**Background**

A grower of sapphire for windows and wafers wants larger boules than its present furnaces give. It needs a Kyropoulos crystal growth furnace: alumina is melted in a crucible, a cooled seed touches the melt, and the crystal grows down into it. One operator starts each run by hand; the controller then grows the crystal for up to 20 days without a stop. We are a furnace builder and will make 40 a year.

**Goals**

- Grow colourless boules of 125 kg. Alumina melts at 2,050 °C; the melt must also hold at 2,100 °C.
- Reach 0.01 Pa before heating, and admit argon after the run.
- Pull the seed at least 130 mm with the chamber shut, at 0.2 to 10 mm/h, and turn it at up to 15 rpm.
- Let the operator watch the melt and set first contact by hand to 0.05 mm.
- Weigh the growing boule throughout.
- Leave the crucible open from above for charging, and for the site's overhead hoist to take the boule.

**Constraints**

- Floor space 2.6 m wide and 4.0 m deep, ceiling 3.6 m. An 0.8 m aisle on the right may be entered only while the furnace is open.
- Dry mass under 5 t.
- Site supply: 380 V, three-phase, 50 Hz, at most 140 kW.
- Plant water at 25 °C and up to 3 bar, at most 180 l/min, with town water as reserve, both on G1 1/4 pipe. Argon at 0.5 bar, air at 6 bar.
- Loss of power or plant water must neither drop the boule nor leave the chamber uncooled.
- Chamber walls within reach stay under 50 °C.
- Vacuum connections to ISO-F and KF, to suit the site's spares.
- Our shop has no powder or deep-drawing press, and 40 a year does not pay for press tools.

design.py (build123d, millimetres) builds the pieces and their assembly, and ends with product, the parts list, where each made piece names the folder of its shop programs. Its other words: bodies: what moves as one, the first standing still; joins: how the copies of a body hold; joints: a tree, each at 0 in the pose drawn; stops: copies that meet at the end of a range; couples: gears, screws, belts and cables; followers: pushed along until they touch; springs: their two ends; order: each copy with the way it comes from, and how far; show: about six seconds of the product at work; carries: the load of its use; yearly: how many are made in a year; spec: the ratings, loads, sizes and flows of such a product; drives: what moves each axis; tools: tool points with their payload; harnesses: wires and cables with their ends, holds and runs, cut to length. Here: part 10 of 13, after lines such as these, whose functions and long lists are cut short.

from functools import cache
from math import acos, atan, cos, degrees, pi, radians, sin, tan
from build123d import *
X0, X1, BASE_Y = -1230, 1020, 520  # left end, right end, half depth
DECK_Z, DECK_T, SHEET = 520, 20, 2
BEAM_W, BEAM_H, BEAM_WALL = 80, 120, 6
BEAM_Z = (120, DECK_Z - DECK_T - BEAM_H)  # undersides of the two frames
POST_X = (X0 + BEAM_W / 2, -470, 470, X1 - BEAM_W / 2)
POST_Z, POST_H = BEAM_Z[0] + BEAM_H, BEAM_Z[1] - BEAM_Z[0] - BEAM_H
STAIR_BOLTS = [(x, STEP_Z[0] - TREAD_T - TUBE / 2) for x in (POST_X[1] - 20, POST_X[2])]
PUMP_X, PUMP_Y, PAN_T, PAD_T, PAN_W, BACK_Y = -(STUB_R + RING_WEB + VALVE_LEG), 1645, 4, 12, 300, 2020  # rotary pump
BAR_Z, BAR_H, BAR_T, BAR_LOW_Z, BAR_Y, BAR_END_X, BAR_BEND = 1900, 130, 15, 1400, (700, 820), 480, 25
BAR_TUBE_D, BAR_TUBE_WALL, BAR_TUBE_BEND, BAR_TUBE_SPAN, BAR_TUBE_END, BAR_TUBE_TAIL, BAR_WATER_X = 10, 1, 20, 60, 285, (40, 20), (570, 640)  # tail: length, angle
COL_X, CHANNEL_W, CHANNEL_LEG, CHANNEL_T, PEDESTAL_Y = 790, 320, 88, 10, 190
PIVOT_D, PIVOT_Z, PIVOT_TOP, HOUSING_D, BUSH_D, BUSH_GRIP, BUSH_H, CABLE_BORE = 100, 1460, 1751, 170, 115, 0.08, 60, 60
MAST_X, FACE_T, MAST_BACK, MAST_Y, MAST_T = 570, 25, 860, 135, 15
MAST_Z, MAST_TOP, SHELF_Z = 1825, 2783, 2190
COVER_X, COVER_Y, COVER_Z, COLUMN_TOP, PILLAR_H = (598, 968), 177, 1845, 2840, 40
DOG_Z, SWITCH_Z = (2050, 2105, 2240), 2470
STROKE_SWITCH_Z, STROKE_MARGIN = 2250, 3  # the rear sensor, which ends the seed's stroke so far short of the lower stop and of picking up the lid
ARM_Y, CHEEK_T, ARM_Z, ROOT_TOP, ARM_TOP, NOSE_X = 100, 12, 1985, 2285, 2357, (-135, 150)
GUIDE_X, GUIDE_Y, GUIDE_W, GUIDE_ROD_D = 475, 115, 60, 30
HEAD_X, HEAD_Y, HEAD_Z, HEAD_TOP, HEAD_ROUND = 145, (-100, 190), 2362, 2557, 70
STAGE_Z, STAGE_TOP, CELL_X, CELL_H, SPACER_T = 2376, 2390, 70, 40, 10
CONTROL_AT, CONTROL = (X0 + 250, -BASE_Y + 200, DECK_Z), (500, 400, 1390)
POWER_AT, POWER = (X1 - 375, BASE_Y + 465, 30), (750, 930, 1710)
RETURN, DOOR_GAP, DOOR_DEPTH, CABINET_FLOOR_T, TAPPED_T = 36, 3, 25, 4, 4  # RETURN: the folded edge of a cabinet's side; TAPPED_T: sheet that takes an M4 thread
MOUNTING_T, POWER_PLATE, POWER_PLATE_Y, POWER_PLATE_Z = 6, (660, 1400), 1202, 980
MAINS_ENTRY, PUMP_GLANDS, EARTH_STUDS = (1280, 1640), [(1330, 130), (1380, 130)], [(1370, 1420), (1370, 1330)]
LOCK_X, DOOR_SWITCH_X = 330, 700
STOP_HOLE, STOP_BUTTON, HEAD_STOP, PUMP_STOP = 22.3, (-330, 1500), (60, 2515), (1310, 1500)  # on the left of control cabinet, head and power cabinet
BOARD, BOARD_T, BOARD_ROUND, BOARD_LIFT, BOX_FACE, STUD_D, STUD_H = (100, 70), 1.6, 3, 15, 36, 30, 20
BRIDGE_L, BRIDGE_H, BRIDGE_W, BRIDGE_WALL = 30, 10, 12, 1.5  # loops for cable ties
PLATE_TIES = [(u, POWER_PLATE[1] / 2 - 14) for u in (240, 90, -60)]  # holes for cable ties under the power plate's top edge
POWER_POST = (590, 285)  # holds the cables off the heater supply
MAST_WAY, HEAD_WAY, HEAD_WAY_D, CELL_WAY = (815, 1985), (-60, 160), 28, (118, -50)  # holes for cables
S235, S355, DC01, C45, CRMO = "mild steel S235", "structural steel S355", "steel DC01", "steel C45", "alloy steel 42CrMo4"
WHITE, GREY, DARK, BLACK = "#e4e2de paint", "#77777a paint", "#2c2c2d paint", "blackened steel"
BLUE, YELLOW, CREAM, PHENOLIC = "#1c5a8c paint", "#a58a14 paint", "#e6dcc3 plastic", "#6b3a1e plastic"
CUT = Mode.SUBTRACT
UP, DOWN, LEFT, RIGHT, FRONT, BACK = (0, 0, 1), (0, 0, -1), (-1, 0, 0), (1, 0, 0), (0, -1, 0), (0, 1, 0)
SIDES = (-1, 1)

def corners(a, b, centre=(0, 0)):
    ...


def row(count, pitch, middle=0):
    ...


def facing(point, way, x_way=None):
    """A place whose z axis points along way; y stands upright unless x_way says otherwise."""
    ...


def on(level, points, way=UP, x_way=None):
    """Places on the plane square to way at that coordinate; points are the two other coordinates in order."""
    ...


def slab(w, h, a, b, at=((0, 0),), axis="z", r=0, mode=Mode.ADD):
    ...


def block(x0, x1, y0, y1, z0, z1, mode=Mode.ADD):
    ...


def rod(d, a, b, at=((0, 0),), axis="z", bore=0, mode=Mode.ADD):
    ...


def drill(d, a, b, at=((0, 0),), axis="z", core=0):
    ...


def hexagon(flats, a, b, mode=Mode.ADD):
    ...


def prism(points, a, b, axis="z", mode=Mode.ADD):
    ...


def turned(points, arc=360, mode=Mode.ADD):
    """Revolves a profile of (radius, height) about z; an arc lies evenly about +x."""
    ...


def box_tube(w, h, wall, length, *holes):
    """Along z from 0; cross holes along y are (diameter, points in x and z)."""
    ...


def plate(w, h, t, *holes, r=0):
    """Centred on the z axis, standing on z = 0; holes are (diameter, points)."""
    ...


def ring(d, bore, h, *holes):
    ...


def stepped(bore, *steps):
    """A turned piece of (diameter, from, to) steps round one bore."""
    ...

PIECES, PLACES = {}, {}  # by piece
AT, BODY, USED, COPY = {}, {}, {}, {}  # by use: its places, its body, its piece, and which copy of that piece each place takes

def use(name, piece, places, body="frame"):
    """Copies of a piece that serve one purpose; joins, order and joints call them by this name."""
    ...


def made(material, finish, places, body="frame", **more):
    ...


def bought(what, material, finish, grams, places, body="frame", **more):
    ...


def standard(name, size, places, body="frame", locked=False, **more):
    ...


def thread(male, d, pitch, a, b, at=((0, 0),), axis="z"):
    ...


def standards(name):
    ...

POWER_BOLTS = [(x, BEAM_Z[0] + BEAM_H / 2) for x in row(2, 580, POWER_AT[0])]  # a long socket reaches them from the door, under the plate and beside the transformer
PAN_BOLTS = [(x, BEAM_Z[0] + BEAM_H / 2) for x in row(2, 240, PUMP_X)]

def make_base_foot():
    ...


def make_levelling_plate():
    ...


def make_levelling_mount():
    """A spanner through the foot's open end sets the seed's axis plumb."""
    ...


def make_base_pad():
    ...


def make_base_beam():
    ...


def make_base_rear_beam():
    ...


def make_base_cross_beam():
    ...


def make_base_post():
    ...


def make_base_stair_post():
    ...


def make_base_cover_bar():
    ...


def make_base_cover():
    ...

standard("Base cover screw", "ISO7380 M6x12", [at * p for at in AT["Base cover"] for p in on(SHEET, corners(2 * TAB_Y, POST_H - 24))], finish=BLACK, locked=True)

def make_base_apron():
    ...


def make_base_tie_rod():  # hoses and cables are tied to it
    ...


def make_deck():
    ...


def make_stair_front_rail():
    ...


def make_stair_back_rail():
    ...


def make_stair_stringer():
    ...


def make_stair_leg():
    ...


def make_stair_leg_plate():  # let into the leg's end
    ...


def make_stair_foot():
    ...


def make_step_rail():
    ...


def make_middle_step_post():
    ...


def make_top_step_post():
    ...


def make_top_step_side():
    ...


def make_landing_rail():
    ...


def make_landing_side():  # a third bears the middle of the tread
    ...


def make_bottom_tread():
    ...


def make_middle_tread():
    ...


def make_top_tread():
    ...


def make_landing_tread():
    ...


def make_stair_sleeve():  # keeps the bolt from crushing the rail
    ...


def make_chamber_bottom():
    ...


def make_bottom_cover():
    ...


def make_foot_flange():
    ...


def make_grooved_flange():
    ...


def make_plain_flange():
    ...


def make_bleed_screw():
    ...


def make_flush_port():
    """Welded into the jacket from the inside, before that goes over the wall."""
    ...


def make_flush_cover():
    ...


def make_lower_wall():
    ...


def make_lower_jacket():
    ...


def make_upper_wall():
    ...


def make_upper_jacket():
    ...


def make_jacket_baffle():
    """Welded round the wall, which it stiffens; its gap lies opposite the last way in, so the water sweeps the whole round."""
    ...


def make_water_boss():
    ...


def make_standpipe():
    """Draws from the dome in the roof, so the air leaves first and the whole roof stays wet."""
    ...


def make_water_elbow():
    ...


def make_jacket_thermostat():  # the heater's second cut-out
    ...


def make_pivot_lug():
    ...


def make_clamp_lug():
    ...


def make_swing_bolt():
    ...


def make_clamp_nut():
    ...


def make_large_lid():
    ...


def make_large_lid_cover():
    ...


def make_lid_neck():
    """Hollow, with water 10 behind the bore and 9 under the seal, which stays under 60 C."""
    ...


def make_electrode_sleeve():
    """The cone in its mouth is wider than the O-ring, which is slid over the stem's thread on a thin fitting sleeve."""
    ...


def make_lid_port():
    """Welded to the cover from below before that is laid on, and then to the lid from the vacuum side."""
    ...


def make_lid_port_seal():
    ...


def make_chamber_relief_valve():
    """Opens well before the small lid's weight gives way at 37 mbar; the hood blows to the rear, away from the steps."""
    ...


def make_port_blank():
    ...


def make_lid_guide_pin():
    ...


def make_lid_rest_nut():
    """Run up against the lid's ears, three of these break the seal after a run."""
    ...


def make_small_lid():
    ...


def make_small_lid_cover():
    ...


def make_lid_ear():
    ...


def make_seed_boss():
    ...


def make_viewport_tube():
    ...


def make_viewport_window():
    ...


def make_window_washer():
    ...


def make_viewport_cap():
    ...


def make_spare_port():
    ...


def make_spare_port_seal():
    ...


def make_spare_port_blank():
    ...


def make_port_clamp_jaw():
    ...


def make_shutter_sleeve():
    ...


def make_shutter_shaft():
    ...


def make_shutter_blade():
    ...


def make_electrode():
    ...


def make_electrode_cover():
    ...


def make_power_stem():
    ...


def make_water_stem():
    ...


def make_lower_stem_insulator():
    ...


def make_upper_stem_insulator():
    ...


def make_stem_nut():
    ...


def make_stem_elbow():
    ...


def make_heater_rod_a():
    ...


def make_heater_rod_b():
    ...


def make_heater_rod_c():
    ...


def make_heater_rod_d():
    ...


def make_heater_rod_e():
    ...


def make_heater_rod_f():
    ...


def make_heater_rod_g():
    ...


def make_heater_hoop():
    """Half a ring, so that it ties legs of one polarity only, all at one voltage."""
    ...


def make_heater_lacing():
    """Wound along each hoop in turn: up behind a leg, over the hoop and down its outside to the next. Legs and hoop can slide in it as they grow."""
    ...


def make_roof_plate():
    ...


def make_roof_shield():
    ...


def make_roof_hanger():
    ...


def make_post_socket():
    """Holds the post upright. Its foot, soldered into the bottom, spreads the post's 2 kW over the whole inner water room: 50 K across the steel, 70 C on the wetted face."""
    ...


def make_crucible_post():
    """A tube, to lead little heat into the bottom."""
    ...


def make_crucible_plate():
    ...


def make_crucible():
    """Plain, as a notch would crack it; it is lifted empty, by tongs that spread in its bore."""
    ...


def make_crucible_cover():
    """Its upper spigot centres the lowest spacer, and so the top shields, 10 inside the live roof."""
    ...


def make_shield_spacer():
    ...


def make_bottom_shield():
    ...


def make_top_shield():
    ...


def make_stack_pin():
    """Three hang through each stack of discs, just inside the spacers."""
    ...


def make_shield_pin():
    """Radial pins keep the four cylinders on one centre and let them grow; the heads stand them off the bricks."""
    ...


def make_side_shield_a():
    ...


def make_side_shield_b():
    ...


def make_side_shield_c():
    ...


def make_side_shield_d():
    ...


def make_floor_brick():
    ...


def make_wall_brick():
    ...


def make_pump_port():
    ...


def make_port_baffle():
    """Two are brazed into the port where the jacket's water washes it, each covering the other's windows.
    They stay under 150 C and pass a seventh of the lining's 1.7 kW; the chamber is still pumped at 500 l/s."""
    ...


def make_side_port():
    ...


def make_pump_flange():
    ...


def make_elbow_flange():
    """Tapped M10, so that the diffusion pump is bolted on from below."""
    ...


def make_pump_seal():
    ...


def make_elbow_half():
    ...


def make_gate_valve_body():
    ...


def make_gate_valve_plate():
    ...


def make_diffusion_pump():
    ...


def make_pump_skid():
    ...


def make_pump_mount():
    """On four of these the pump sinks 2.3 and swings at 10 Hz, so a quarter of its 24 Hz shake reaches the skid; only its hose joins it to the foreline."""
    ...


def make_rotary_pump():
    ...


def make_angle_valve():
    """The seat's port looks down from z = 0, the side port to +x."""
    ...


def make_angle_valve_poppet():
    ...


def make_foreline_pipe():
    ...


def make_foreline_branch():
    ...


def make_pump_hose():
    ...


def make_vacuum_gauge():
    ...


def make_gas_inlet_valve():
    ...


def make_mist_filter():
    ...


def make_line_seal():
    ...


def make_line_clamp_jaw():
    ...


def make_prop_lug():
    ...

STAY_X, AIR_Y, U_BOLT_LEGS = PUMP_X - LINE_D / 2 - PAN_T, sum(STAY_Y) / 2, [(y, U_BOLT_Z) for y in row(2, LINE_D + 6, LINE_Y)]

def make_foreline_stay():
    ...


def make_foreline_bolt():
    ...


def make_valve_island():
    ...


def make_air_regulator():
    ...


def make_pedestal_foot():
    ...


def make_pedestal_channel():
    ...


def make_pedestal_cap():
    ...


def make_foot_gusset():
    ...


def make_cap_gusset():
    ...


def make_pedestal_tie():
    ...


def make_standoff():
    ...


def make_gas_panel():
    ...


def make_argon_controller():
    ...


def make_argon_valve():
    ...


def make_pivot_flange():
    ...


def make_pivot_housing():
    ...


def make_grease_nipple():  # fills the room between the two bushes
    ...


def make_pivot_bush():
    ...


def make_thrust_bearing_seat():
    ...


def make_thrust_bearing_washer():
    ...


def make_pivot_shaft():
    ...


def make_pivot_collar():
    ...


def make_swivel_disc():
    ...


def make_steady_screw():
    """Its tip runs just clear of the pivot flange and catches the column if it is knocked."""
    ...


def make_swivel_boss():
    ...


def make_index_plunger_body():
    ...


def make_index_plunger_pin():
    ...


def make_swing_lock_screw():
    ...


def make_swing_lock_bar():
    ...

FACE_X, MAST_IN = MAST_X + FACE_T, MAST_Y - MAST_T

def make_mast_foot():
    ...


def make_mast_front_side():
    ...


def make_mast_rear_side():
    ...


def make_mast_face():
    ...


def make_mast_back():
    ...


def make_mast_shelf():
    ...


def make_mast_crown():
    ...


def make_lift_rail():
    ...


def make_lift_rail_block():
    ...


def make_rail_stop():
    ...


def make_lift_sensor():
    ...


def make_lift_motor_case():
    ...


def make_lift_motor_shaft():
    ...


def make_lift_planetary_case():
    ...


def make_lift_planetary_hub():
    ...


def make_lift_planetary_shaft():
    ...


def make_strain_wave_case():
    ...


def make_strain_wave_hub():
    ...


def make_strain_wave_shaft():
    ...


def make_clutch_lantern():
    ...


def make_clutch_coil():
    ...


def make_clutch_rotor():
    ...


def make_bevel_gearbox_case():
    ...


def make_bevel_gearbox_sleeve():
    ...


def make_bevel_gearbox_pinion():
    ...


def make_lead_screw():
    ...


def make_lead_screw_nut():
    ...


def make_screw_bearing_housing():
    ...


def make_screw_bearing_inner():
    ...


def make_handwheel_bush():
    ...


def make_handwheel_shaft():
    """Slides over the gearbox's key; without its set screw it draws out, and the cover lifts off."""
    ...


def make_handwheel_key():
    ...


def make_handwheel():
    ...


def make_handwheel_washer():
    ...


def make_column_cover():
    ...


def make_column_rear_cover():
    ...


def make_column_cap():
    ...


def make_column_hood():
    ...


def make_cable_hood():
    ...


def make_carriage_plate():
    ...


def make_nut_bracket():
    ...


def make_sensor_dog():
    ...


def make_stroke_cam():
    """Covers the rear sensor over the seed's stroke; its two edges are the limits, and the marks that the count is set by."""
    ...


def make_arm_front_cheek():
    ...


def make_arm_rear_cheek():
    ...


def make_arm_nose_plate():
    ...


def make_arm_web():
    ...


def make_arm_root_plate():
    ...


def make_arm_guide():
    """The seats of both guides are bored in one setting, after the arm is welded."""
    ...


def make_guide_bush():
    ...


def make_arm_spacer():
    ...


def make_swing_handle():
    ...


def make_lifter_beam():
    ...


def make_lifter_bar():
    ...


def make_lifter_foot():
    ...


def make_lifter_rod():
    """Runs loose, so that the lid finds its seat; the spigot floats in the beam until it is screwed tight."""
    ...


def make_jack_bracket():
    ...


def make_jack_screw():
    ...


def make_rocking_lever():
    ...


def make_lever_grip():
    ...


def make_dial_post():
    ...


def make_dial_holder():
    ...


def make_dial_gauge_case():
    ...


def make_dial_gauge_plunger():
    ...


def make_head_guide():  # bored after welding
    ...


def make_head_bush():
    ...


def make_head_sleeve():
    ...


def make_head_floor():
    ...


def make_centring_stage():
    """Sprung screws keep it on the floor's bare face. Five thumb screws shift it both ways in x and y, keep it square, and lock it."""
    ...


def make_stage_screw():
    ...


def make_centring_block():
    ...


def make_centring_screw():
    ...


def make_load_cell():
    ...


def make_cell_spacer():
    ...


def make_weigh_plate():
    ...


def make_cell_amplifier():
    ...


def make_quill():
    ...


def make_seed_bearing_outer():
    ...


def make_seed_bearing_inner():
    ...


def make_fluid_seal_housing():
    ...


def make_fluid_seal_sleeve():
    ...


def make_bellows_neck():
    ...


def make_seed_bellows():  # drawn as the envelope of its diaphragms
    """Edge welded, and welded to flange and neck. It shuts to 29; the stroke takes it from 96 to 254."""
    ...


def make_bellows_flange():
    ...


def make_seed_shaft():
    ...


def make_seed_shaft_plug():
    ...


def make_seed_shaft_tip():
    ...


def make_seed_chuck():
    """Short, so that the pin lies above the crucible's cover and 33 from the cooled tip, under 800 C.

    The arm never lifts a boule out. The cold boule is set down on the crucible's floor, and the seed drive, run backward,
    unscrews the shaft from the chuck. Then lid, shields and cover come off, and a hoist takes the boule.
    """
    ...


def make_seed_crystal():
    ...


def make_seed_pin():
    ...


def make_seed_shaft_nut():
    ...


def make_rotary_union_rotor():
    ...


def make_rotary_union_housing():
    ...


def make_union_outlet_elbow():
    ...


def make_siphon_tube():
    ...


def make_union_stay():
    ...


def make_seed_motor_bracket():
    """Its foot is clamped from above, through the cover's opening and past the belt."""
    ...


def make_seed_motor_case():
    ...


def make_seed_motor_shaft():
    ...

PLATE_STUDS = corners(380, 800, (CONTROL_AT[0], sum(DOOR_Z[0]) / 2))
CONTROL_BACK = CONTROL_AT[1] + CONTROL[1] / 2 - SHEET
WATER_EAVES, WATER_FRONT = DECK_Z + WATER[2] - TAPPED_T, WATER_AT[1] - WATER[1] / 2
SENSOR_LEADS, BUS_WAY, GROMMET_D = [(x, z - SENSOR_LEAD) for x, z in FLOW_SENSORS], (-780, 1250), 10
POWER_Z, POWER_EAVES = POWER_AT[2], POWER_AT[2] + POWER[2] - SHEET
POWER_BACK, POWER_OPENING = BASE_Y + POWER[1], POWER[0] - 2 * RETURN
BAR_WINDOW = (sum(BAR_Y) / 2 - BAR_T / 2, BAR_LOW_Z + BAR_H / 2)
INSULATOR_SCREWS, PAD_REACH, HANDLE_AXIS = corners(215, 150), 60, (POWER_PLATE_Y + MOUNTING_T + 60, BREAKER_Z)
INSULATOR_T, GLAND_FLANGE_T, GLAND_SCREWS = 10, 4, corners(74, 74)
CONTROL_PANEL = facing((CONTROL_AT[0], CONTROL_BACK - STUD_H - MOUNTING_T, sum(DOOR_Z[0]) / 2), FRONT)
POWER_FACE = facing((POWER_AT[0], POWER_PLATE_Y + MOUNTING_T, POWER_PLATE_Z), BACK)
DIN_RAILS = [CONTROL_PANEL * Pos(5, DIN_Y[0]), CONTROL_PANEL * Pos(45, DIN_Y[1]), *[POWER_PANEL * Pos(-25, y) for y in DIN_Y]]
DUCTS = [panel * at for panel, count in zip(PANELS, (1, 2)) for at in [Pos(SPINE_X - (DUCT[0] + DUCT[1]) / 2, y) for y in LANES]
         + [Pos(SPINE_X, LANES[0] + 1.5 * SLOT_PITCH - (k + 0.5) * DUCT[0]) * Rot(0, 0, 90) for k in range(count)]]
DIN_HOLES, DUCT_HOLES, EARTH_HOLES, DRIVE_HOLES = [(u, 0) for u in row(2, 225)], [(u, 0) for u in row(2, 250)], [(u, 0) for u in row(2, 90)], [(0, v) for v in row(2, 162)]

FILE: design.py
standard("Servo drive screw", "ISO4762 M5x20", [at * p for at in AT["Servo drive"] for p in on(5, DRIVE_HOLES)])
standard("Mounting rail screw", "ISO7380 M4x8", [at * p for at in DIN_RAILS for p in on(1, DIN_HOLES)])
standard("Duct screw", "ISO7380 M4x8", [at * p for at in DUCTS for p in on(2, DUCT_HOLES)])
standard("Earth bar screw", "ISO7380 M4x8", [at * p for at in AT["Earth bar"] for p in on(3, EARTH_HOLES)])
PLATE_TAPS = {"Board standoff": 3, "Mounting rail screw": 4, "Duct screw": 4, "Earth bar screw": 4, "Shroud screw": 4, "Servo drive screw": 5, "Power unit screw": 6}
PLATE_BOLTS = corners(POWER[0] - 2 * (SHEET + PAD_REACH), POWER_PLATE[1] - 280)


def mounting_plate(face, size, d, holes):
    """Tapped under each screw that stands on it."""
    with BuildPart() as sheet:
        slab(*size, -MOUNTING_T, 0, r=3)
        drill(d, -MOUNTING_T, 0, holes)
        for name, tap in PLATE_TAPS.items():
            if points := [(p.X, p.Y) for p in ((face.inverse() * at).position for at in AT[name]) if abs(p.Z) < 20]:
                drill(tap, -MOUNTING_T, 0, points)
    return sheet.part


@made(S235, "zinc steel", CONTROL_PANEL)
def make_control_mounting_plate():
    return mounting_plate(CONTROL_PANEL, (410, 840), 6.6, corners(380, 800))


@made(S235, "zinc steel", POWER_FACE)
def make_power_mounting_plate():
    return mounting_plate(POWER_FACE, POWER_PLATE, 11, PLATE_BOLTS + PLATE_TIES)


POWER_WALL = POWER_AT[0] - POWER[0] / 2  # the left side's outer face
use("Plate lug", "Supply pad", [facing((POWER_AT[0] + u, POWER_PLATE_Y, POWER_PLATE_Z + v), FRONT, UP if u > 0 else DOWN) for u, v in PLATE_BOLTS])


FRAME_BOND = [facing((POWER_WALL, 680, 330), LEFT, UP), facing((110, BASE_Y, BEAM_Z[0] + BEAM_H / 2), BACK, UP)]
BOND_STUDS = {  # for the straps that earth the doors; x points the way the strap leaves
    "Control left side": facing((X0 + SHEET, -450, 1444), RIGHT, UP), "Power right side": facing((X1 - SHEET, 1390, 1040), LEFT, DOWN),
    "Control door": facing((-1130, SHEET - BASE_Y, 1200), BACK, UP), "Screen door": facing((-1080, SHEET - BASE_Y, 1500), BACK, LEFT),
    "Power door": facing((940, POWER_BACK + 20 - SHEET, 800), FRONT, UP),
}


@made(S235, WHITE, on(POWER_WALL + SHEET, EARTH_STUDS, RIGHT, DOWN) + FRAME_BOND)
def make_earth_boss():
    return ring(STUD_D, 10, STUD_H)


use("Beam boss", "Earth boss", on(BASE_Y - STUD_H, POWER_BOLTS + PAN_BOLTS, BACK))
use("Stair boss", "Earth boss", on(STUD_H - BASE_Y, STAIR_BOLTS, FRONT))
for carrier, at in BOND_STUDS.items():
    use(f"{carrier} stud", "Mounting boss", at, BODY[carrier])
    standard(f"{carrier} earth screw", "ISO7380 M6x12", at * Pos(0, 0, STUD_H + 2), BODY[carrier], locked=True)

standard("Mounting plate screw", "ISO7380 M6x12", on(CONTROL_BACK - STUD_H - MOUNTING_T, PLATE_STUDS, FRONT), locked=True)
standard("Power plate bolt", "ISO4017 M10x20", [POWER_FACE * p for p in on(0, PLATE_BOLTS)])
standard("Earth bolt", "ISO4017 M10x20", [at * Pos(0, 0, STUD_H + 4) for at in AT["Earth boss"]])  # over a cable lug


# ---- On the cabinets' walls

@bought("flanged cable gland with strain relief for cable 38 to 48", "brass CW617N", "nickel", 900, on(POWER_WALL, [MAINS_ENTRY], LEFT))
def make_mains_gland():
    with BuildPart() as gland:
        slab(92, 92, 0, GLAND_FLANGE_T, r=9)
        rod(63, -6, 30)
        hexagon(68, 30, 52)
        drill(48, -6, 52)
        drill(6.6, 0, GLAND_FLANGE_T, GLAND_SCREWS)
    return gland.part


@made("phenolic laminate", PHENOLIC, on(POWER_WALL + SHEET, [BAR_WINDOW], RIGHT))
def make_bar_insulator():
    with BuildPart() as board:
        add(plate(240, BAR_H + 80, INSULATOR_T, (4, INSULATOR_SCREWS), r=6))
        slab(BAR_T + 8, BAR_H + 6, 0, INSULATOR_T, [(y - BAR_T / 2 - BAR_WINDOW[0], 3) for y in BAR_Y], r=4, mode=CUT)  # the bars lie on the slots' floors
        slab(34, BAR_TUBE_D + 1.5, 0, INSULATOR_T, [(y + 9 - BAR_WINDOW[0], v) for y in BAR_Y for v in row(2, BAR_TUBE_SPAN)], r=4, mode=CUT)  # pass the tubes' tails
    return board.part


standard("Mains gland screw", "ISO7380 M6x12", [AT["Mains gland"][0] * p for p in on(GLAND_FLANGE_T, GLAND_SCREWS)], locked=True)
standard("Mains gland nut", "ISO4032 M6", [AT["Mains gland"][0] * p for p in on(-SHEET, GLAND_SCREWS, DOWN)])
standard("Bar insulator screw", "ISO4762 M4x12", [AT["Bar insulator"][0] * p for p in on(-SHEET, INSULATOR_SCREWS, DOWN)])
use("Pump gland", "Head gland", on(POWER_WALL, PUMP_GLANDS, LEFT))
use("Pump gland nut", "Head gland nut", on(POWER_WALL + SHEET, PUMP_GLANDS, RIGHT))
DOOR_LOCK, DOOR_LOCK_AT = "quarter-turn cabinet lock M22 with detent, for a square key", AT["Power door"][0] * Pos(POWER_AT[0] - LOCK_X, 0)


@bought(DOOR_LOCK, "zinc", "chrome", 40, DOOR_LOCK_AT, "power door", threads=thread(True, 22, 1.5, 0, -18))
def make_door_lock():
    return stepped(14.1, (22, -18, 0), (28, 0, 4))


@bought(DOOR_LOCK, C45, "zinc steel", 55, DOOR_LOCK_AT, "lock cam")
def make_door_lock_cam():
    with BuildPart() as cam:
        rod(14, -23, 3)
        slab(8, 8, -5, 3, mode=CUT)
        prism([(-9.5, -26.5), (9.5, -26.5), (9.5, -24), (5, -22.5), (-5, -22.5), (-9.5, -24)], -9.5, 43, "x")  # its ramps draw the door to
    return cam.part


@bought("mushroom stop button 22, latching, two opening contacts, 24 V", "PA6", "red plastic", 45, on(X0, [STOP_BUTTON], LEFT), threads=thread(True, 22, 1.5, 0, -14))
def make_stop_button():
    with BuildPart() as button:
        turned([(0, -40), (10, -40), (10, -14), (11, -14), (11, 0), (15, 0), (15, 8), (10, 8), (10, 18), (20, 18), (20, 30, 8), (0, 30)])
    return button.part


@bought("panel nut M22 x 1.5", "zinc", "zinc steel", 9, on(X0 + SHEET, [STOP_BUTTON], RIGHT), threads=thread(False, 22, 1.5, 0, 5))
def make_panel_nut():
    with BuildPart() as nut:
        hexagon(27, 0, 5)
        drill(22, 0, 5)
    return nut.part


for name, wall, spot, body in (("Head stop", -HEAD_X, HEAD_STOP, "head"), ("Pump stop", POWER_WALL, PUMP_STOP, "frame")):
    use(name, "Stop button", on(wall, [spot], LEFT), body)
    use(f"{name} nut", "Panel nut", on(wall + SHEET, [spot], RIGHT), body)
use("Door lock nut", "Panel nut", DOOR_LOCK_AT * facing((0, 0, -SHEET), DOWN), "power door")


@bought("inductive door interlock switch, safety rated, 24 V 1 W, range 5", "PA6", "yellow plastic", 40, on(POWER_BACK - TAPPED_T, [(DOOR_SWITCH_X, POWER_EAVES - RETURN / 2)], FRONT))
def make_door_switch():
    with BuildPart() as switch:
        block(-22, 22, -42, 7, 0, 4)
        block(-15, 15, -42, -22, -19, 10)
        drill(4.5, 0, 4, [(u, 0) for u in row(2, 30)])
    return switch.part


standard("Door switch screw", "ISO7380 M4x8", [AT["Door switch"][0] * Pos(u, 0, 4) for u in row(2, 30)])


# ---- In the field: three boxes on the bus take the sensors and valves of water and vacuum

FIELD_BOXES = {"Supply panel-1": facing((-850, WATER_FRONT + SHEET + STUD_H, 1400), BACK), "Water back-1": facing((-850, BASE_Y + SHEET + STUD_H, 1040), BACK),
               "Foreline stay-1": facing((STAY_X + PAN_T + STUD_H, AIR_Y, 190), RIGHT, UP)}
BOX_HOLES, BOX_PORTS, BUS_PORTS = [(u, 0) for u in row(2, 204)], [(u, v) for v in (14, -14) for u in row(4, 34, 24)], [(-70, v) for v in (14, -14)]


@bought("field bus box, CAN, 8 sockets M12, 24 V 2 W, IP67", "PBT-GF30", "#3b3d40 plastic", 420, list(FIELD_BOXES.values()))
def make_field_box():
    with BuildPart() as box:
        slab(224, 30, 0, 5, r=6)
        slab(186, 60, 0, BOX_FACE - 6, r=4)
        rod(12, 0, BOX_FACE, BOX_PORTS + BUS_PORTS)
        drill(6.6, 0, 5, BOX_HOLES)
    return box.part


use("Field box boss", "Mounting boss", [at * p for at in AT["Field box"] for p in on(-STUD_H, BOX_HOLES)])
standard("Field box screw", "ISO7380 M6x12", [at * p for at in AT["Field box"] for p in on(5, BOX_HOLES)], locked=True)


@bought("rubber grommet for hole 10 in sheet 2, bore 7.5", "rubber EPDM", "#77777a rubber", 1, on(WATER_FRONT, SENSOR_LEADS, BACK) + on(BASE_Y, [BUS_WAY], BACK), flexible=True)
def make_grommet():
    return stepped(7.5, (13, -1.5, 0), (GROMMET_D, 0, SHEET), (13, SHEET, SHEET + 1.5))


def bridge(carrier, point, way, along):
    return f"{carrier}-1", facing(point, way, along)


LOOP_END = (GUIDE_X, GUIDE_Y + GUIDE_W / 2 + PAD_REACH, 2130)
use("Loop bracket", "Supply pad", facing(LOOP_END, LEFT, UP), "arm")
BRIDGES = {  # what each is welded to, and where
    "pedestal low": bridge("Pedestal channel", (COL_X, CHANNEL_T - PEDESTAL_Y, 800), BACK, UP),
    "pedestal high": bridge("Pedestal channel", (COL_X, CHANNEL_T - PEDESTAL_Y, 1080), BACK, UP),
    "argon": bridge("Pedestal channel", (COL_X + 80, CHANNEL_T - PEDESTAL_Y, 950), BACK, UP),
    "mast low": bridge("Mast front side", (MAST_WAY[0], -MAST_Y, 2130), FRONT, UP),
    "mast high": bridge("Mast front side", (700, -MAST_Y, SWITCH_Z), FRONT, RIGHT),
    "mast inside": bridge("Mast front side", (790, -MAST_IN, 2080), BACK, UP),
    "mast rear": bridge("Mast rear side", (690, MAST_Y, STROKE_SWITCH_Z), BACK, RIGHT),
    "hood": bridge("Column rear cover", (860, COVER_Y, 2250), BACK, UP),
    "loop": bridge("Column rear cover", (700, COVER_Y, 2370), BACK, UP),
    "guide": bridge("Loop bracket", LOOP_END, RIGHT, UP),
    "cheek": bridge("Arm rear cheek", (200, ARM_Y, 2250), BACK, RIGHT),
    "cheek top": bridge("Arm rear cheek", (330, ARM_Y, 2285), BACK, RIGHT),
    "head": bridge("Head floor", (HEAD_WAY[0] - HEAD_WAY_D / 2 - BRIDGE_H + 2, HEAD_WAY[1], STAGE_Z + BRIDGE_L / 2), RIGHT, UP),
    "head hoses": bridge("Head hood", (-20, HEAD_Y[1], 2450), BACK, UP),
    "base": ("Base cross beam-4", facing((POST_X[-1], 150, POST_Z), UP, BACK)),
    "deck": bridge("Deck", (-930, 20, DECK_Z - DECK_T), DOWN, BACK),
    "power side": bridge("Power right side", (X1 - SHEET, 900, 220), LEFT, BACK),
    "power riser": bridge("Power right side", (X1 - SHEET, 1270, 520), LEFT, UP),
    **{f"earth {k}": bridge("Power left side", (POWER_WALL + SHEET, 1370, z), RIGHT, UP) for k, z in enumerate((1020, 780, 540))},
    **{f"floor {k}": bridge("Power floor", (POWER_AT[0], y, POWER_Z + CABINET_FLOOR_T), UP, RIGHT) for k, (y, z) in enumerate(PUMP_GLANDS)},
    "power plate": bridge("Power mounting plate", (660, POWER_PLATE_Y + MOUNTING_T, 350), BACK, UP),
    "control side": bridge("Control left side", (X0 + SHEET, -400, 1380), RIGHT, UP),
    "water front": bridge("Supply panel", (-780, WATER_FRONT + SHEET, 980), BACK, UP),
    "water back": bridge("Water back", (-620, BASE_Y + SHEET, 1330), BACK, UP),
    "rear beam": ("Base beam-3", facing((-500, BASE_Y, 440), BACK, UP)),
    "skid front": bridge("Pump skid", (-330, 800, PAN_T), UP, BACK),
    "skid rear": bridge("Pump skid", (-135, 1640, PAN_T), UP, BACK),
}


@made(S235, WHITE, [])
def make_tie_bridge():
    with BuildPart() as loop, Locations(facing((0, BRIDGE_W / 2, BRIDGE_H / 2), FRONT)):
        add(box_tube(BRIDGE_L, BRIDGE_H, BRIDGE_WALL, BRIDGE_W))
    return loop.part


for where, (carrier, at) in BRIDGES.items():
    use(f"Bridge at {where}", "Tie bridge", at, BODY[carrier.rpartition("-")[0]])
use("Cable post", "Base cover bar", [facing((CONTROL_AT[0] + s * 58, CONTROL_AT[1], DECK_Z + CABINET_FLOOR_T + POST_H / 2), (s, 0, 0)) for s in SIDES])
use("Power cable post", "Base cover bar", facing((X1 - SHEET - POST_H / 2, *POWER_POST), DOWN, BACK))
use("Mast cable post", "Base cover bar", facing((COL_X, -CABLE_BORE / 2 - 2, MAST_Z + POST_H / 2), FRONT), "column")


if __name__ == "__main__":
    assembly = Compound(children=[
        *[at * make_base_foot() for at in PLACES["Base foot"]],  # Base foot
        *[at * make_levelling_plate() for at in PLACES["Levelling plate"]],  # Levelling plate
        *[at * make_levelling_mount() for at in PLACES["Levelling mount"]],  # Levelling mount
        *[at * make_base_pad() for at in PLACES["Base pad"]],  # Base pad
        *[at * make_base_beam() for at in PLACES["Base beam"]],  # Base beam
        PLACES["Base rear beam"][0] * make_base_rear_beam(),  # Base rear beam-1
        *[at * make_base_cross_beam() for at in PLACES["Base cross beam"]],  # Base cross beam
        *[at * make_base_post() for at in PLACES["Base post"]],  # Base post
        *[at * make_base_stair_post() for at in PLACES["Base stair post"]],  # Base stair post
        *[at * make_base_cover_bar() for at in PLACES["Base cover bar"]],  # Base cover bar
        *[at * make_base_cover() for at in PLACES["Base cover"]],  # Base cover
        *standards("Button screw M6x12 with thread lock"),  # Button screw M6x12 with thread lock
        PLACES["Base apron"][0] * make_base_apron(),  # Base apron-1
        *[at * make_base_tie_rod() for at in PLACES["Base tie rod"]],  # Base tie rod
        PLACES["Deck"][0] * make_deck(),  # Deck-1
        PLACES["Stair front rail"][0] * make_stair_front_rail(),  # Stair front rail-1
        PLACES["Stair back rail"][0] * make_stair_back_rail(),  # Stair back rail-1
        *[at * make_stair_stringer() for at in PLACES["Stair stringer"]],  # Stair stringer
        *[at * make_stair_leg() for at in PLACES["Stair leg"]],  # Stair leg
        *[at * make_stair_leg_plate() for at in PLACES["Stair leg plate"]],  # Stair leg plate
        *[at * make_stair_foot() for at in PLACES["Stair foot"]],  # Stair foot
        *[at * make_step_rail() for at in PLACES["Step rail"]],  # Step rail
        *[at * make_middle_step_post() for at in PLACES["Middle step post"]],  # Middle step post
        *[at * make_top_step_post() for at in PLACES["Top step post"]],  # Top step post
        *[at * make_top_step_side() for at in PLACES["Top step side"]],  # Top step side
        *[at * make_landing_rail() for at in PLACES["Landing rail"]],  # Landing rail
        *[at * make_landing_side() for at in PLACES["Landing side"]],  # Landing side
        PLACES["Bottom tread"][0] * make_bottom_tread(),  # Bottom tread-1
        PLACES["Middle tread"][0] * make_middle_tread(),  # Middle tread-1
        PLACES["Top tread"][0] * make_top_tread(),  # Top tread-1
        PLACES["Landing tread"][0] * make_landing_tread(),  # Landing tread-1
        *[at * make_stair_sleeve() for at in PLACES["Stair sleeve"]],  # Stair sleeve
        PLACES["Chamber bottom"][0] * make_chamber_bottom(),  # Chamber bottom-1
        PLACES["Bottom cover"][0] * make_bottom_cover(),  # Bottom cover-1
        PLACES["Foot flange"][0] * make_foot_flange(),  # Foot flange-1
        *standards("Cap screw M8x50"),  # Cap screw M8x50
        *[at * make_grooved_flange() for at in PLACES["Grooved flange"]],  # Grooved flange
        PLACES["Plain flange"][0] * make_plain_flange(),  # Plain flange-1
        *standards("O-ring 930x7"),  # O-ring 930x7
        *[at * make_bleed_screw() for at in PLACES["Bleed screw"]],  # Bleed screw
        *[at * make_flush_port() for at in PLACES["Flush port"]],  # Flush port
        *[at * make_flush_cover() for at in PLACES["Flush cover"]],  # Flush cover
        *standards("O-ring 40x3"),  # O-ring 40x3
        *standards("Cap screw M5x20"),  # Cap screw M5x20
        PLACES["Lower wall"][0] * make_lower_wall(),  # Lower wall-1
        PLACES["Lower jacket"][0] * make_lower_jacket(),  # Lower jacket-1
        PLACES["Upper wall"][0] * make_upper_wall(),  # Upper wall-1
        PLACES["Upper jacket"][0] * make_upper_jacket(),  # Upper jacket-1
        *[at * make_jacket_baffle() for at in PLACES["Jacket baffle"]],  # Jacket baffle
        *[at * make_water_boss() for at in PLACES["Water boss"]],  # Water boss
        *[at * make_standpipe() for at in PLACES["Standpipe"]],  # Standpipe
        *[at * make_water_elbow() for at in PLACES["Water elbow"]],  # Water elbow
        *[at * make_jacket_thermostat() for at in PLACES["Jacket thermostat"]],  # Jacket thermostat
        *[at * make_pivot_lug() for at in PLACES["Pivot lug"]],  # Pivot lug
        *[at * make_clamp_lug() for at in PLACES["Clamp lug"]],  # Clamp lug
        *[at * make_swing_bolt() for at in PLACES["Swing bolt"]],  # Swing bolt
        *standards("Dowel pin 10x55"),  # Dowel pin 10x55
        *[at * make_clamp_nut() for at in PLACES["Clamp nut"]],  # Clamp nut
        PLACES["Large lid"][0] * make_large_lid(),  # Large lid-1
        PLACES["Large lid cover"][0] * make_large_lid_cover(),  # Large lid cover-1
        PLACES["Lid neck"][0] * make_lid_neck(),  # Lid neck-1
        *standards("O-ring 500x7"),  # O-ring 500x7
        *[at * make_electrode_sleeve() for at in PLACES["Electrode sleeve"]],  # Electrode sleeve
        *[at * make_lid_port() for at in PLACES["Lid port"]],  # Lid port
        *[at * make_lid_port_seal() for at in PLACES["Lid port seal"]],  # Lid port seal
        PLACES["Chamber relief valve"][0] * make_chamber_relief_valve(),  # Chamber relief valve-1
        PLACES["Port blank"][0] * make_port_blank(),  # Port blank-1
        *standards("Cap screw M8x30"),  # Cap screw M8x30
        *[at * make_lid_guide_pin() for at in PLACES["Lid guide pin"]],  # Lid guide pin
        *[at * make_lid_rest_nut() for at in PLACES["Lid rest nut"]],  # Lid rest nut
        PLACES["Small lid"][0] * make_small_lid(),  # Small lid-1
        PLACES["Small lid cover"][0] * make_small_lid_cover(),  # Small lid cover-1
        *[at * make_lid_ear() for at in PLACES["Lid ear"]],  # Lid ear
        PLACES["Seed boss"][0] * make_seed_boss(),  # Seed boss-1
        *[at * make_viewport_tube() for at in PLACES["Viewport tube"]],  # Viewport tube
        *[at * make_viewport_window() for at in PLACES["Viewport window"]],  # Viewport window
        *[at * make_window_washer() for at in PLACES["Window washer"]],  # Window washer
        *[at * make_viewport_cap() for at in PLACES["Viewport cap"]],  # Viewport cap
        PLACES["Spare port"][0] * make_spare_port(),  # Spare port-1
        PLACES["Spare port seal"][0] * make_spare_port_seal(),  # Spare port seal-1
        PLACES["Spare port blank"][0] * make_spare_port_blank(),  # Spare port blank-1
        *[at * make_port_clamp_jaw() for at in PLACES["Port clamp jaw"]],  # Port clamp jaw
        *[at * make_shutter_sleeve() for at in PLACES["Shutter sleeve"]],  # Shutter sleeve
        *[at * make_shutter_shaft() for at in PLACES["Shutter shaft"]],  # Shutter shaft
        *standards("Dowel pin 3x24"),  # Dowel pin 3x24
        *standards("O-ring 7.6x1.5"),  # O-ring 7.6x1.5
        *[at * make_shutter_blade() for at in PLACES["Shutter blade"]],  # Shutter blade
        *standards("Nut M6"),  # Nut M6
        *[at * make_electrode() for at in PLACES["Electrode"]],  # Electrode
        *[at * make_electrode_cover() for at in PLACES["Electrode cover"]],  # Electrode cover
        *[at * make_power_stem() for at in PLACES["Power stem"]],  # Power stem
        *[at * make_water_stem() for at in PLACES["Water stem"]],  # Water stem
        *[at * make_lower_stem_insulator() for at in PLACES["Lower stem insulator"]],  # Lower stem insulator
        *standards("O-ring 40x5"),  # O-ring 40x5
        *[at * make_upper_stem_insulator() for at in PLACES["Upper stem insulator"]],  # Upper stem insulator
        *[at * make_stem_nut() for at in PLACES["Stem nut"]],  # Stem nut
        *[at * make_stem_elbow() for at in PLACES["Stem elbow"]],  # Stem elbow
        *[at * make_heater_rod_a() for at in PLACES["Heater rod a"]],  # Heater rod a
        *[at * make_heater_rod_b() for at in PLACES["Heater rod b"]],  # Heater rod b
        *[at * make_heater_rod_c() for at in PLACES["Heater rod c"]],  # Heater rod c
        *[at * make_heater_rod_d() for at in PLACES["Heater rod d"]],  # Heater rod d
        *[at * make_heater_rod_e() for at in PLACES["Heater rod e"]],  # Heater rod e
        *[at * make_heater_rod_f() for at in PLACES["Heater rod f"]],  # Heater rod f
        *[at * make_heater_rod_g() for at in PLACES["Heater rod g"]],  # Heater rod g
        *standards("Set screw M6x12"),  # Set screw M6x12
        *[at * make_heater_hoop() for at in PLACES["Heater hoop"]],  # Heater hoop
        *[at * make_heater_lacing() for at in PLACES["Heater lacing"]],  # Heater lacing
        *[at * make_roof_plate() for at in PLACES["Roof plate"]],  # Roof plate
        *[at * make_roof_shield() for at in PLACES["Roof shield"]],  # Roof shield
        *[at * make_roof_hanger() for at in PLACES["Roof hanger"]],  # Roof hanger
        PLACES["Post socket"][0] * make_post_socket(),  # Post socket-1
        PLACES["Crucible post"][0] * make_crucible_post(),  # Crucible post-1
        PLACES["Crucible plate"][0] * make_crucible_plate(),  # Crucible plate-1
        PLACES["Crucible"][0] * make_crucible(),  # Crucible-1
        PLACES["Crucible cover"][0] * make_crucible_cover(),  # Crucible cover-1
        *[at * make_shield_spacer() for at in PLACES["Shield spacer"]],  # Shield spacer
        *[at * make_bottom_shield() for at in PLACES["Bottom shield"]],  # Bottom shield
        *[at * make_top_shield() for at in PLACES["Top shield"]],  # Top shield
        *[at * make_stack_pin() for at in PLACES["Stack pin"]],  # Stack pin

        *[at * make_shield_pin() for at in PLACES["Shield pin"]],  # Shield pin
        PLACES["Side shield a"][0] * make_side_shield_a(),  # Side shield a-1
        PLACES["Side shield b"][0] * make_side_shield_b(),  # Side shield b-1
        PLACES["Side shield c"][0] * make_side_shield_c(),  # Side shield c-1
        PLACES["Side shield d"][0] * make_side_shield_d(),  # Side shield d-1
        *[at * make_floor_brick() for at in PLACES["Floor brick"]],  # Floor brick
        *[at * make_wall_brick() for at in PLACES["Wall brick"]],  # Wall brick
        PLACES["Pump port"][0] * make_pump_port(),  # Pump port-1
        *[at * make_port_baffle() for at in PLACES["Port baffle"]],  # Port baffle
        *[at * make_side_port() for at in PLACES["Side port"]],  # Side port
        *[at * make_pump_flange() for at in PLACES["Pump flange"]],  # Pump flange
        PLACES["Elbow flange"][0] * make_elbow_flange(),  # Elbow flange-1
        *[at * make_pump_seal() for at in PLACES["Pump seal"]],  # Pump seal
        *[at * make_elbow_half() for at in PLACES["Elbow half"]],  # Elbow half
        PLACES["Gate valve body"][0] * make_gate_valve_body(),  # Gate valve body-1
        PLACES["Gate valve plate"][0] * make_gate_valve_plate(),  # Gate valve plate-1
        *standards("Hexagon bolt M10x35"),  # Hexagon bolt M10x35
        PLACES["Diffusion pump"][0] * make_diffusion_pump(),  # Diffusion pump-1
        PLACES["Pump skid"][0] * make_pump_skid(),  # Pump skid-1
        *[at * make_pump_mount() for at in PLACES["Pump mount"]],  # Pump mount
        PLACES["Rotary pump"][0] * make_rotary_pump(),  # Rotary pump-1
        *standards("Cap screw M8x20"),  # Cap screw M8x20
        *standards("Hexagon bolt M10x20"),  # Hexagon bolt M10x20
        *[at * make_angle_valve() for at in PLACES["Angle valve"]],  # Angle valve
        *[at * make_angle_valve_poppet() for at in PLACES["Angle valve poppet"]],  # Angle valve poppet
        PLACES["Foreline pipe"][0] * make_foreline_pipe(),  # Foreline pipe-1
        *[at * make_foreline_branch() for at in PLACES["Foreline branch"]],  # Foreline branch
        *[at * make_pump_hose() for at in PLACES["Pump hose"]],  # Pump hose
        *[at * make_vacuum_gauge() for at in PLACES["Vacuum gauge"]],  # Vacuum gauge
        PLACES["Gas inlet valve"][0] * make_gas_inlet_valve(),  # Gas inlet valve-1
        PLACES["Mist filter"][0] * make_mist_filter(),  # Mist filter-1
        *[at * make_line_seal() for at in PLACES["Line seal"]],  # Line seal
        *[at * make_line_clamp_jaw() for at in PLACES["Line clamp jaw"]],  # Line clamp jaw
        PLACES["Prop lug"][0] * make_prop_lug(),  # Prop lug-1
        *standards("Hexagon bolt M16x40"),  # Hexagon bolt M16x40
        PLACES["Foreline stay"][0] * make_foreline_stay(),  # Foreline stay-1
        PLACES["Foreline bolt"][0] * make_foreline_bolt(),  # Foreline bolt-1
        PLACES["Valve island"][0] * make_valve_island(),  # Valve island-1
        PLACES["Air regulator"][0] * make_air_regulator(),  # Air regulator-1
        *standards("Cap screw M4x12"),  # Cap screw M4x12
        PLACES["Pedestal foot"][0] * make_pedestal_foot(),  # Pedestal foot-1
        *[at * make_pedestal_channel() for at in PLACES["Pedestal channel"]],  # Pedestal channel
        PLACES["Pedestal cap"][0] * make_pedestal_cap(),  # Pedestal cap-1
        *[at * make_foot_gusset() for at in PLACES["Foot gusset"]],  # Foot gusset
        *[at * make_cap_gusset() for at in PLACES["Cap gusset"]],  # Cap gusset
        *[at * make_pedestal_tie() for at in PLACES["Pedestal tie"]],  # Pedestal tie
        *[at * make_standoff() for at in PLACES["Standoff"]],  # Standoff
        PLACES["Gas panel"][0] * make_gas_panel(),  # Gas panel-1
        PLACES["Argon controller"][0] * make_argon_controller(),  # Argon controller-1
        PLACES["Argon valve"][0] * make_argon_valve(),  # Argon valve-1
        *standards("Button screw M4x8"),  # Button screw M4x8
        PLACES["Pivot flange"][0] * make_pivot_flange(),  # Pivot flange-1
        PLACES["Pivot housing"][0] * make_pivot_housing(),  # Pivot housing-1
        PLACES["Grease nipple"][0] * make_grease_nipple(),  # Grease nipple-1
        *[at * make_pivot_bush() for at in PLACES["Pivot bush"]],  # Pivot bush
        PLACES["Thrust bearing seat"][0] * make_thrust_bearing_seat(),  # Thrust bearing seat-1
        PLACES["Thrust bearing washer"][0] * make_thrust_bearing_washer(),  # Thrust bearing washer-1
        *standards("Dowel pin 16x28"),  # Dowel pin 16x28
        PLACES["Pivot shaft"][0] * make_pivot_shaft(),  # Pivot shaft-1
        PLACES["Pivot collar"][0] * make_pivot_collar(),  # Pivot collar-1
        PLACES["Swivel disc"][0] * make_swivel_disc(),  # Swivel disc-1
        *[at * make_steady_screw() for at in PLACES["Steady screw"]],  # Steady screw
        *[at * make_swivel_boss() for at in PLACES["Swivel boss"]],  # Swivel boss
        PLACES["Index plunger body"][0] * make_index_plunger_body(),  # Index plunger body-1
        PLACES["Index plunger pin"][0] * make_index_plunger_pin(),  # Index plunger pin-1
        PLACES["Swing lock screw"][0] * make_swing_lock_screw(),  # Swing lock screw-1
        PLACES["Swing lock bar"][0] * make_swing_lock_bar(),  # Swing lock bar-1
        PLACES["Mast foot"][0] * make_mast_foot(),  # Mast foot-1
        PLACES["Mast front side"][0] * make_mast_front_side(),  # Mast front side-1
        PLACES["Mast rear side"][0] * make_mast_rear_side(),  # Mast rear side-1
        PLACES["Mast face"][0] * make_mast_face(),  # Mast face-1
        PLACES["Mast back"][0] * make_mast_back(),  # Mast back-1
        PLACES["Mast shelf"][0] * make_mast_shelf(),  # Mast shelf-1
        PLACES["Mast crown"][0] * make_mast_crown(),  # Mast crown-1
        *standards("Cap screw M12x40"),  # Cap screw M12x40
        *standards("Cap screw M10x25"),  # Cap screw M10x25
        *[at * make_lift_rail() for at in PLACES["Lift rail"]],  # Lift rail
        *[at * make_lift_rail_block() for at in PLACES["Lift rail block"]],  # Lift rail block
        *[at * make_rail_stop() for at in PLACES["Rail stop"]],  # Rail stop
        *standards("Cap screw M6x30"),  # Cap screw M6x30
        *[at * make_lift_sensor() for at in PLACES["Lift sensor"]],  # Lift sensor
        *standards("Cap screw M4x30"),  # Cap screw M4x30
        PLACES["Lift motor case"][0] * make_lift_motor_case(),  # Lift motor case-1
        PLACES["Lift motor shaft"][0] * make_lift_motor_shaft(),  # Lift motor shaft-1
        PLACES["Lift planetary case"][0] * make_lift_planetary_case(),  # Lift planetary case-1
        PLACES["Lift planetary hub"][0] * make_lift_planetary_hub(),  # Lift planetary hub-1
        PLACES["Lift planetary shaft"][0] * make_lift_planetary_shaft(),  # Lift planetary shaft-1
        PLACES["Strain wave case"][0] * make_strain_wave_case(),  # Strain wave case-1
        PLACES["Strain wave hub"][0] * make_strain_wave_hub(),  # Strain wave hub-1
        PLACES["Strain wave shaft"][0] * make_strain_wave_shaft(),  # Strain wave shaft-1
        PLACES["Clutch lantern"][0] * make_clutch_lantern(),  # Clutch lantern-1
        PLACES["Clutch coil"][0] * make_clutch_coil(),  # Clutch coil-1
        PLACES["Clutch rotor"][0] * make_clutch_rotor(),  # Clutch rotor-1
        PLACES["Bevel gearbox case"][0] * make_bevel_gearbox_case(),  # Bevel gearbox case-1
        PLACES["Bevel gearbox sleeve"][0] * make_bevel_gearbox_sleeve(),  # Bevel gearbox sleeve-1
        PLACES["Bevel gearbox pinion"][0] * make_bevel_gearbox_pinion(),  # Bevel gearbox pinion-1
        PLACES["Lead screw"][0] * make_lead_screw(),  # Lead screw-1
        PLACES["Lead screw nut"][0] * make_lead_screw_nut(),  # Lead screw nut-1
        PLACES["Screw bearing housing"][0] * make_screw_bearing_housing(),  # Screw bearing housing-1
        PLACES["Screw bearing inner"][0] * make_screw_bearing_inner(),  # Screw bearing inner-1
        PLACES["Handwheel bush"][0] * make_handwheel_bush(),  # Handwheel bush-1
        PLACES["Handwheel shaft"][0] * make_handwheel_shaft(),  # Handwheel shaft-1
        PLACES["Handwheel key"][0] * make_handwheel_key(),  # Handwheel key-1
        PLACES["Handwheel"][0] * make_handwheel(),  # Handwheel-1
        PLACES["Handwheel washer"][0] * make_handwheel_washer(),  # Handwheel washer-1
        *standards("Set screw M4x8 with thread lock"),  # Set screw M4x8 with thread lock
        PLACES["Column cover"][0] * make_column_cover(),  # Column cover-1
        PLACES["Column rear cover"][0] * make_column_rear_cover(),  # Column rear cover-1
        PLACES["Column cap"][0] * make_column_cap(),  # Column cap-1
        *[at * make_column_hood() for at in PLACES["Column hood"]],  # Column hood
        PLACES["Cable hood"][0] * make_cable_hood(),  # Cable hood-1
        PLACES["Carriage plate"][0] * make_carriage_plate(),  # Carriage plate-1
        PLACES["Nut bracket"][0] * make_nut_bracket(),  # Nut bracket-1
        *[at * make_sensor_dog() for at in PLACES["Sensor dog"]],  # Sensor dog
        PLACES["Stroke cam"][0] * make_stroke_cam(),  # Stroke cam-1
        PLACES["Arm front cheek"][0] * make_arm_front_cheek(),  # Arm front cheek-1
        PLACES["Arm rear cheek"][0] * make_arm_rear_cheek(),  # Arm rear cheek-1
        PLACES["Arm nose plate"][0] * make_arm_nose_plate(),  # Arm nose plate-1
        PLACES["Arm web"][0] * make_arm_web(),  # Arm web-1
        PLACES["Arm root plate"][0] * make_arm_root_plate(),  # Arm root plate-1
        *[at * make_arm_guide() for at in PLACES["Arm guide"]],  # Arm guide
        *[at * make_guide_bush() for at in PLACES["Guide bush"]],  # Guide bush
        *[at * make_arm_spacer() for at in PLACES["Arm spacer"]],  # Arm spacer
        PLACES["Swing handle"][0] * make_swing_handle(),  # Swing handle-1
        PLACES["Lifter beam"][0] * make_lifter_beam(),  # Lifter beam-1
        *[at * make_lifter_bar() for at in PLACES["Lifter bar"]],  # Lifter bar
        PLACES["Lifter foot"][0] * make_lifter_foot(),  # Lifter foot-1
        *[at * make_lifter_rod() for at in PLACES["Lifter rod"]],  # Lifter rod
        PLACES["Jack bracket"][0] * make_jack_bracket(),  # Jack bracket-1
        PLACES["Jack screw"][0] * make_jack_screw(),  # Jack screw-1
        PLACES["Rocking lever"][0] * make_rocking_lever(),  # Rocking lever-1
        PLACES["Lever grip"][0] * make_lever_grip(),  # Lever grip-1
        PLACES["Dial post"][0] * make_dial_post(),  # Dial post-1
        PLACES["Dial holder"][0] * make_dial_holder(),  # Dial holder-1
        PLACES["Dial gauge case"][0] * make_dial_gauge_case(),  # Dial gauge case-1
        PLACES["Dial gauge plunger"][0] * make_dial_gauge_plunger(),  # Dial gauge plunger-1
        PLACES["Head guide"][0] * make_head_guide(),  # Head guide-1
        PLACES["Head bush"][0] * make_head_bush(),  # Head bush-1
        PLACES["Head sleeve"][0] * make_head_sleeve(),  # Head sleeve-1
        PLACES["Head floor"][0] * make_head_floor(),  # Head floor-1
        PLACES["Centring stage"][0] * make_centring_stage(),  # Centring stage-1
        *[at * make_stage_screw() for at in PLACES["Stage screw"]],  # Stage screw
        *[at * make_centring_block() for at in PLACES["Centring block"]],  # Centring block
        *[at * make_centring_screw() for at in PLACES["Centring screw"]],  # Centring screw
        *[at * make_load_cell() for at in PLACES["Load cell"]],  # Load cell
        *[at * make_cell_spacer() for at in PLACES["Cell spacer"]],  # Cell spacer
        PLACES["Weigh plate"][0] * make_weigh_plate(),  # Weigh plate-1
        *[at * make_cell_amplifier() for at in PLACES["Cell amplifier"]],  # Cell amplifier
        PLACES["Quill"][0] * make_quill(),  # Quill-1
        *[at * make_seed_bearing_outer() for at in PLACES["Seed bearing outer"]],  # Seed bearing outer
        *[at * make_seed_bearing_inner() for at in PLACES["Seed bearing inner"]],  # Seed bearing inner
        PLACES["Fluid seal housing"][0] * make_fluid_seal_housing(),  # Fluid seal housing-1
        PLACES["Fluid seal sleeve"][0] * make_fluid_seal_sleeve(),  # Fluid seal sleeve-1
        PLACES["Bellows neck"][0] * make_bellows_neck(),  # Bellows neck-1
        PLACES["Seed bellows"][0] * make_seed_bellows(),  # Seed bellows-1
        PLACES["Bellows flange"][0] * make_bellows_flange(),  # Bellows flange-1
        PLACES["Seed shaft"][0] * make_seed_shaft(),  # Seed shaft-1
        PLACES["Seed shaft plug"][0] * make_seed_shaft_plug(),  # Seed shaft plug-1
        PLACES["Seed shaft tip"][0] * make_seed_shaft_tip(),  # Seed shaft tip-1
        PLACES["Seed chuck"][0] * make_seed_chuck(),  # Seed chuck-1
        PLACES["Seed crystal"][0] * make_seed_crystal(),  # Seed crystal-1
        PLACES["Seed pin"][0] * make_seed_pin(),  # Seed pin-1
        PLACES["Seed shaft nut"][0] * make_seed_shaft_nut(),  # Seed shaft nut-1
        PLACES["Rotary union rotor"][0] * make_rotary_union_rotor(),  # Rotary union rotor-1
        PLACES["Rotary union housing"][0] * make_rotary_union_housing(),  # Rotary union housing-1
        PLACES["Union outlet elbow"][0] * make_union_outlet_elbow(),  # Union outlet elbow-1
        PLACES["Siphon tube"][0] * make_siphon_tube(),  # Siphon tube-1
        PLACES["Union stay"][0] * make_union_stay(),  # Union stay-1
        PLACES["Seed motor bracket"][0] * make_seed_motor_bracket(),  # Seed motor bracket-1
        PLACES["Seed motor case"][0] * make_seed_motor_case(),  # Seed motor case-1
        PLACES["Seed motor shaft"][0] * make_seed_motor_shaft(),  # Seed motor shaft-1
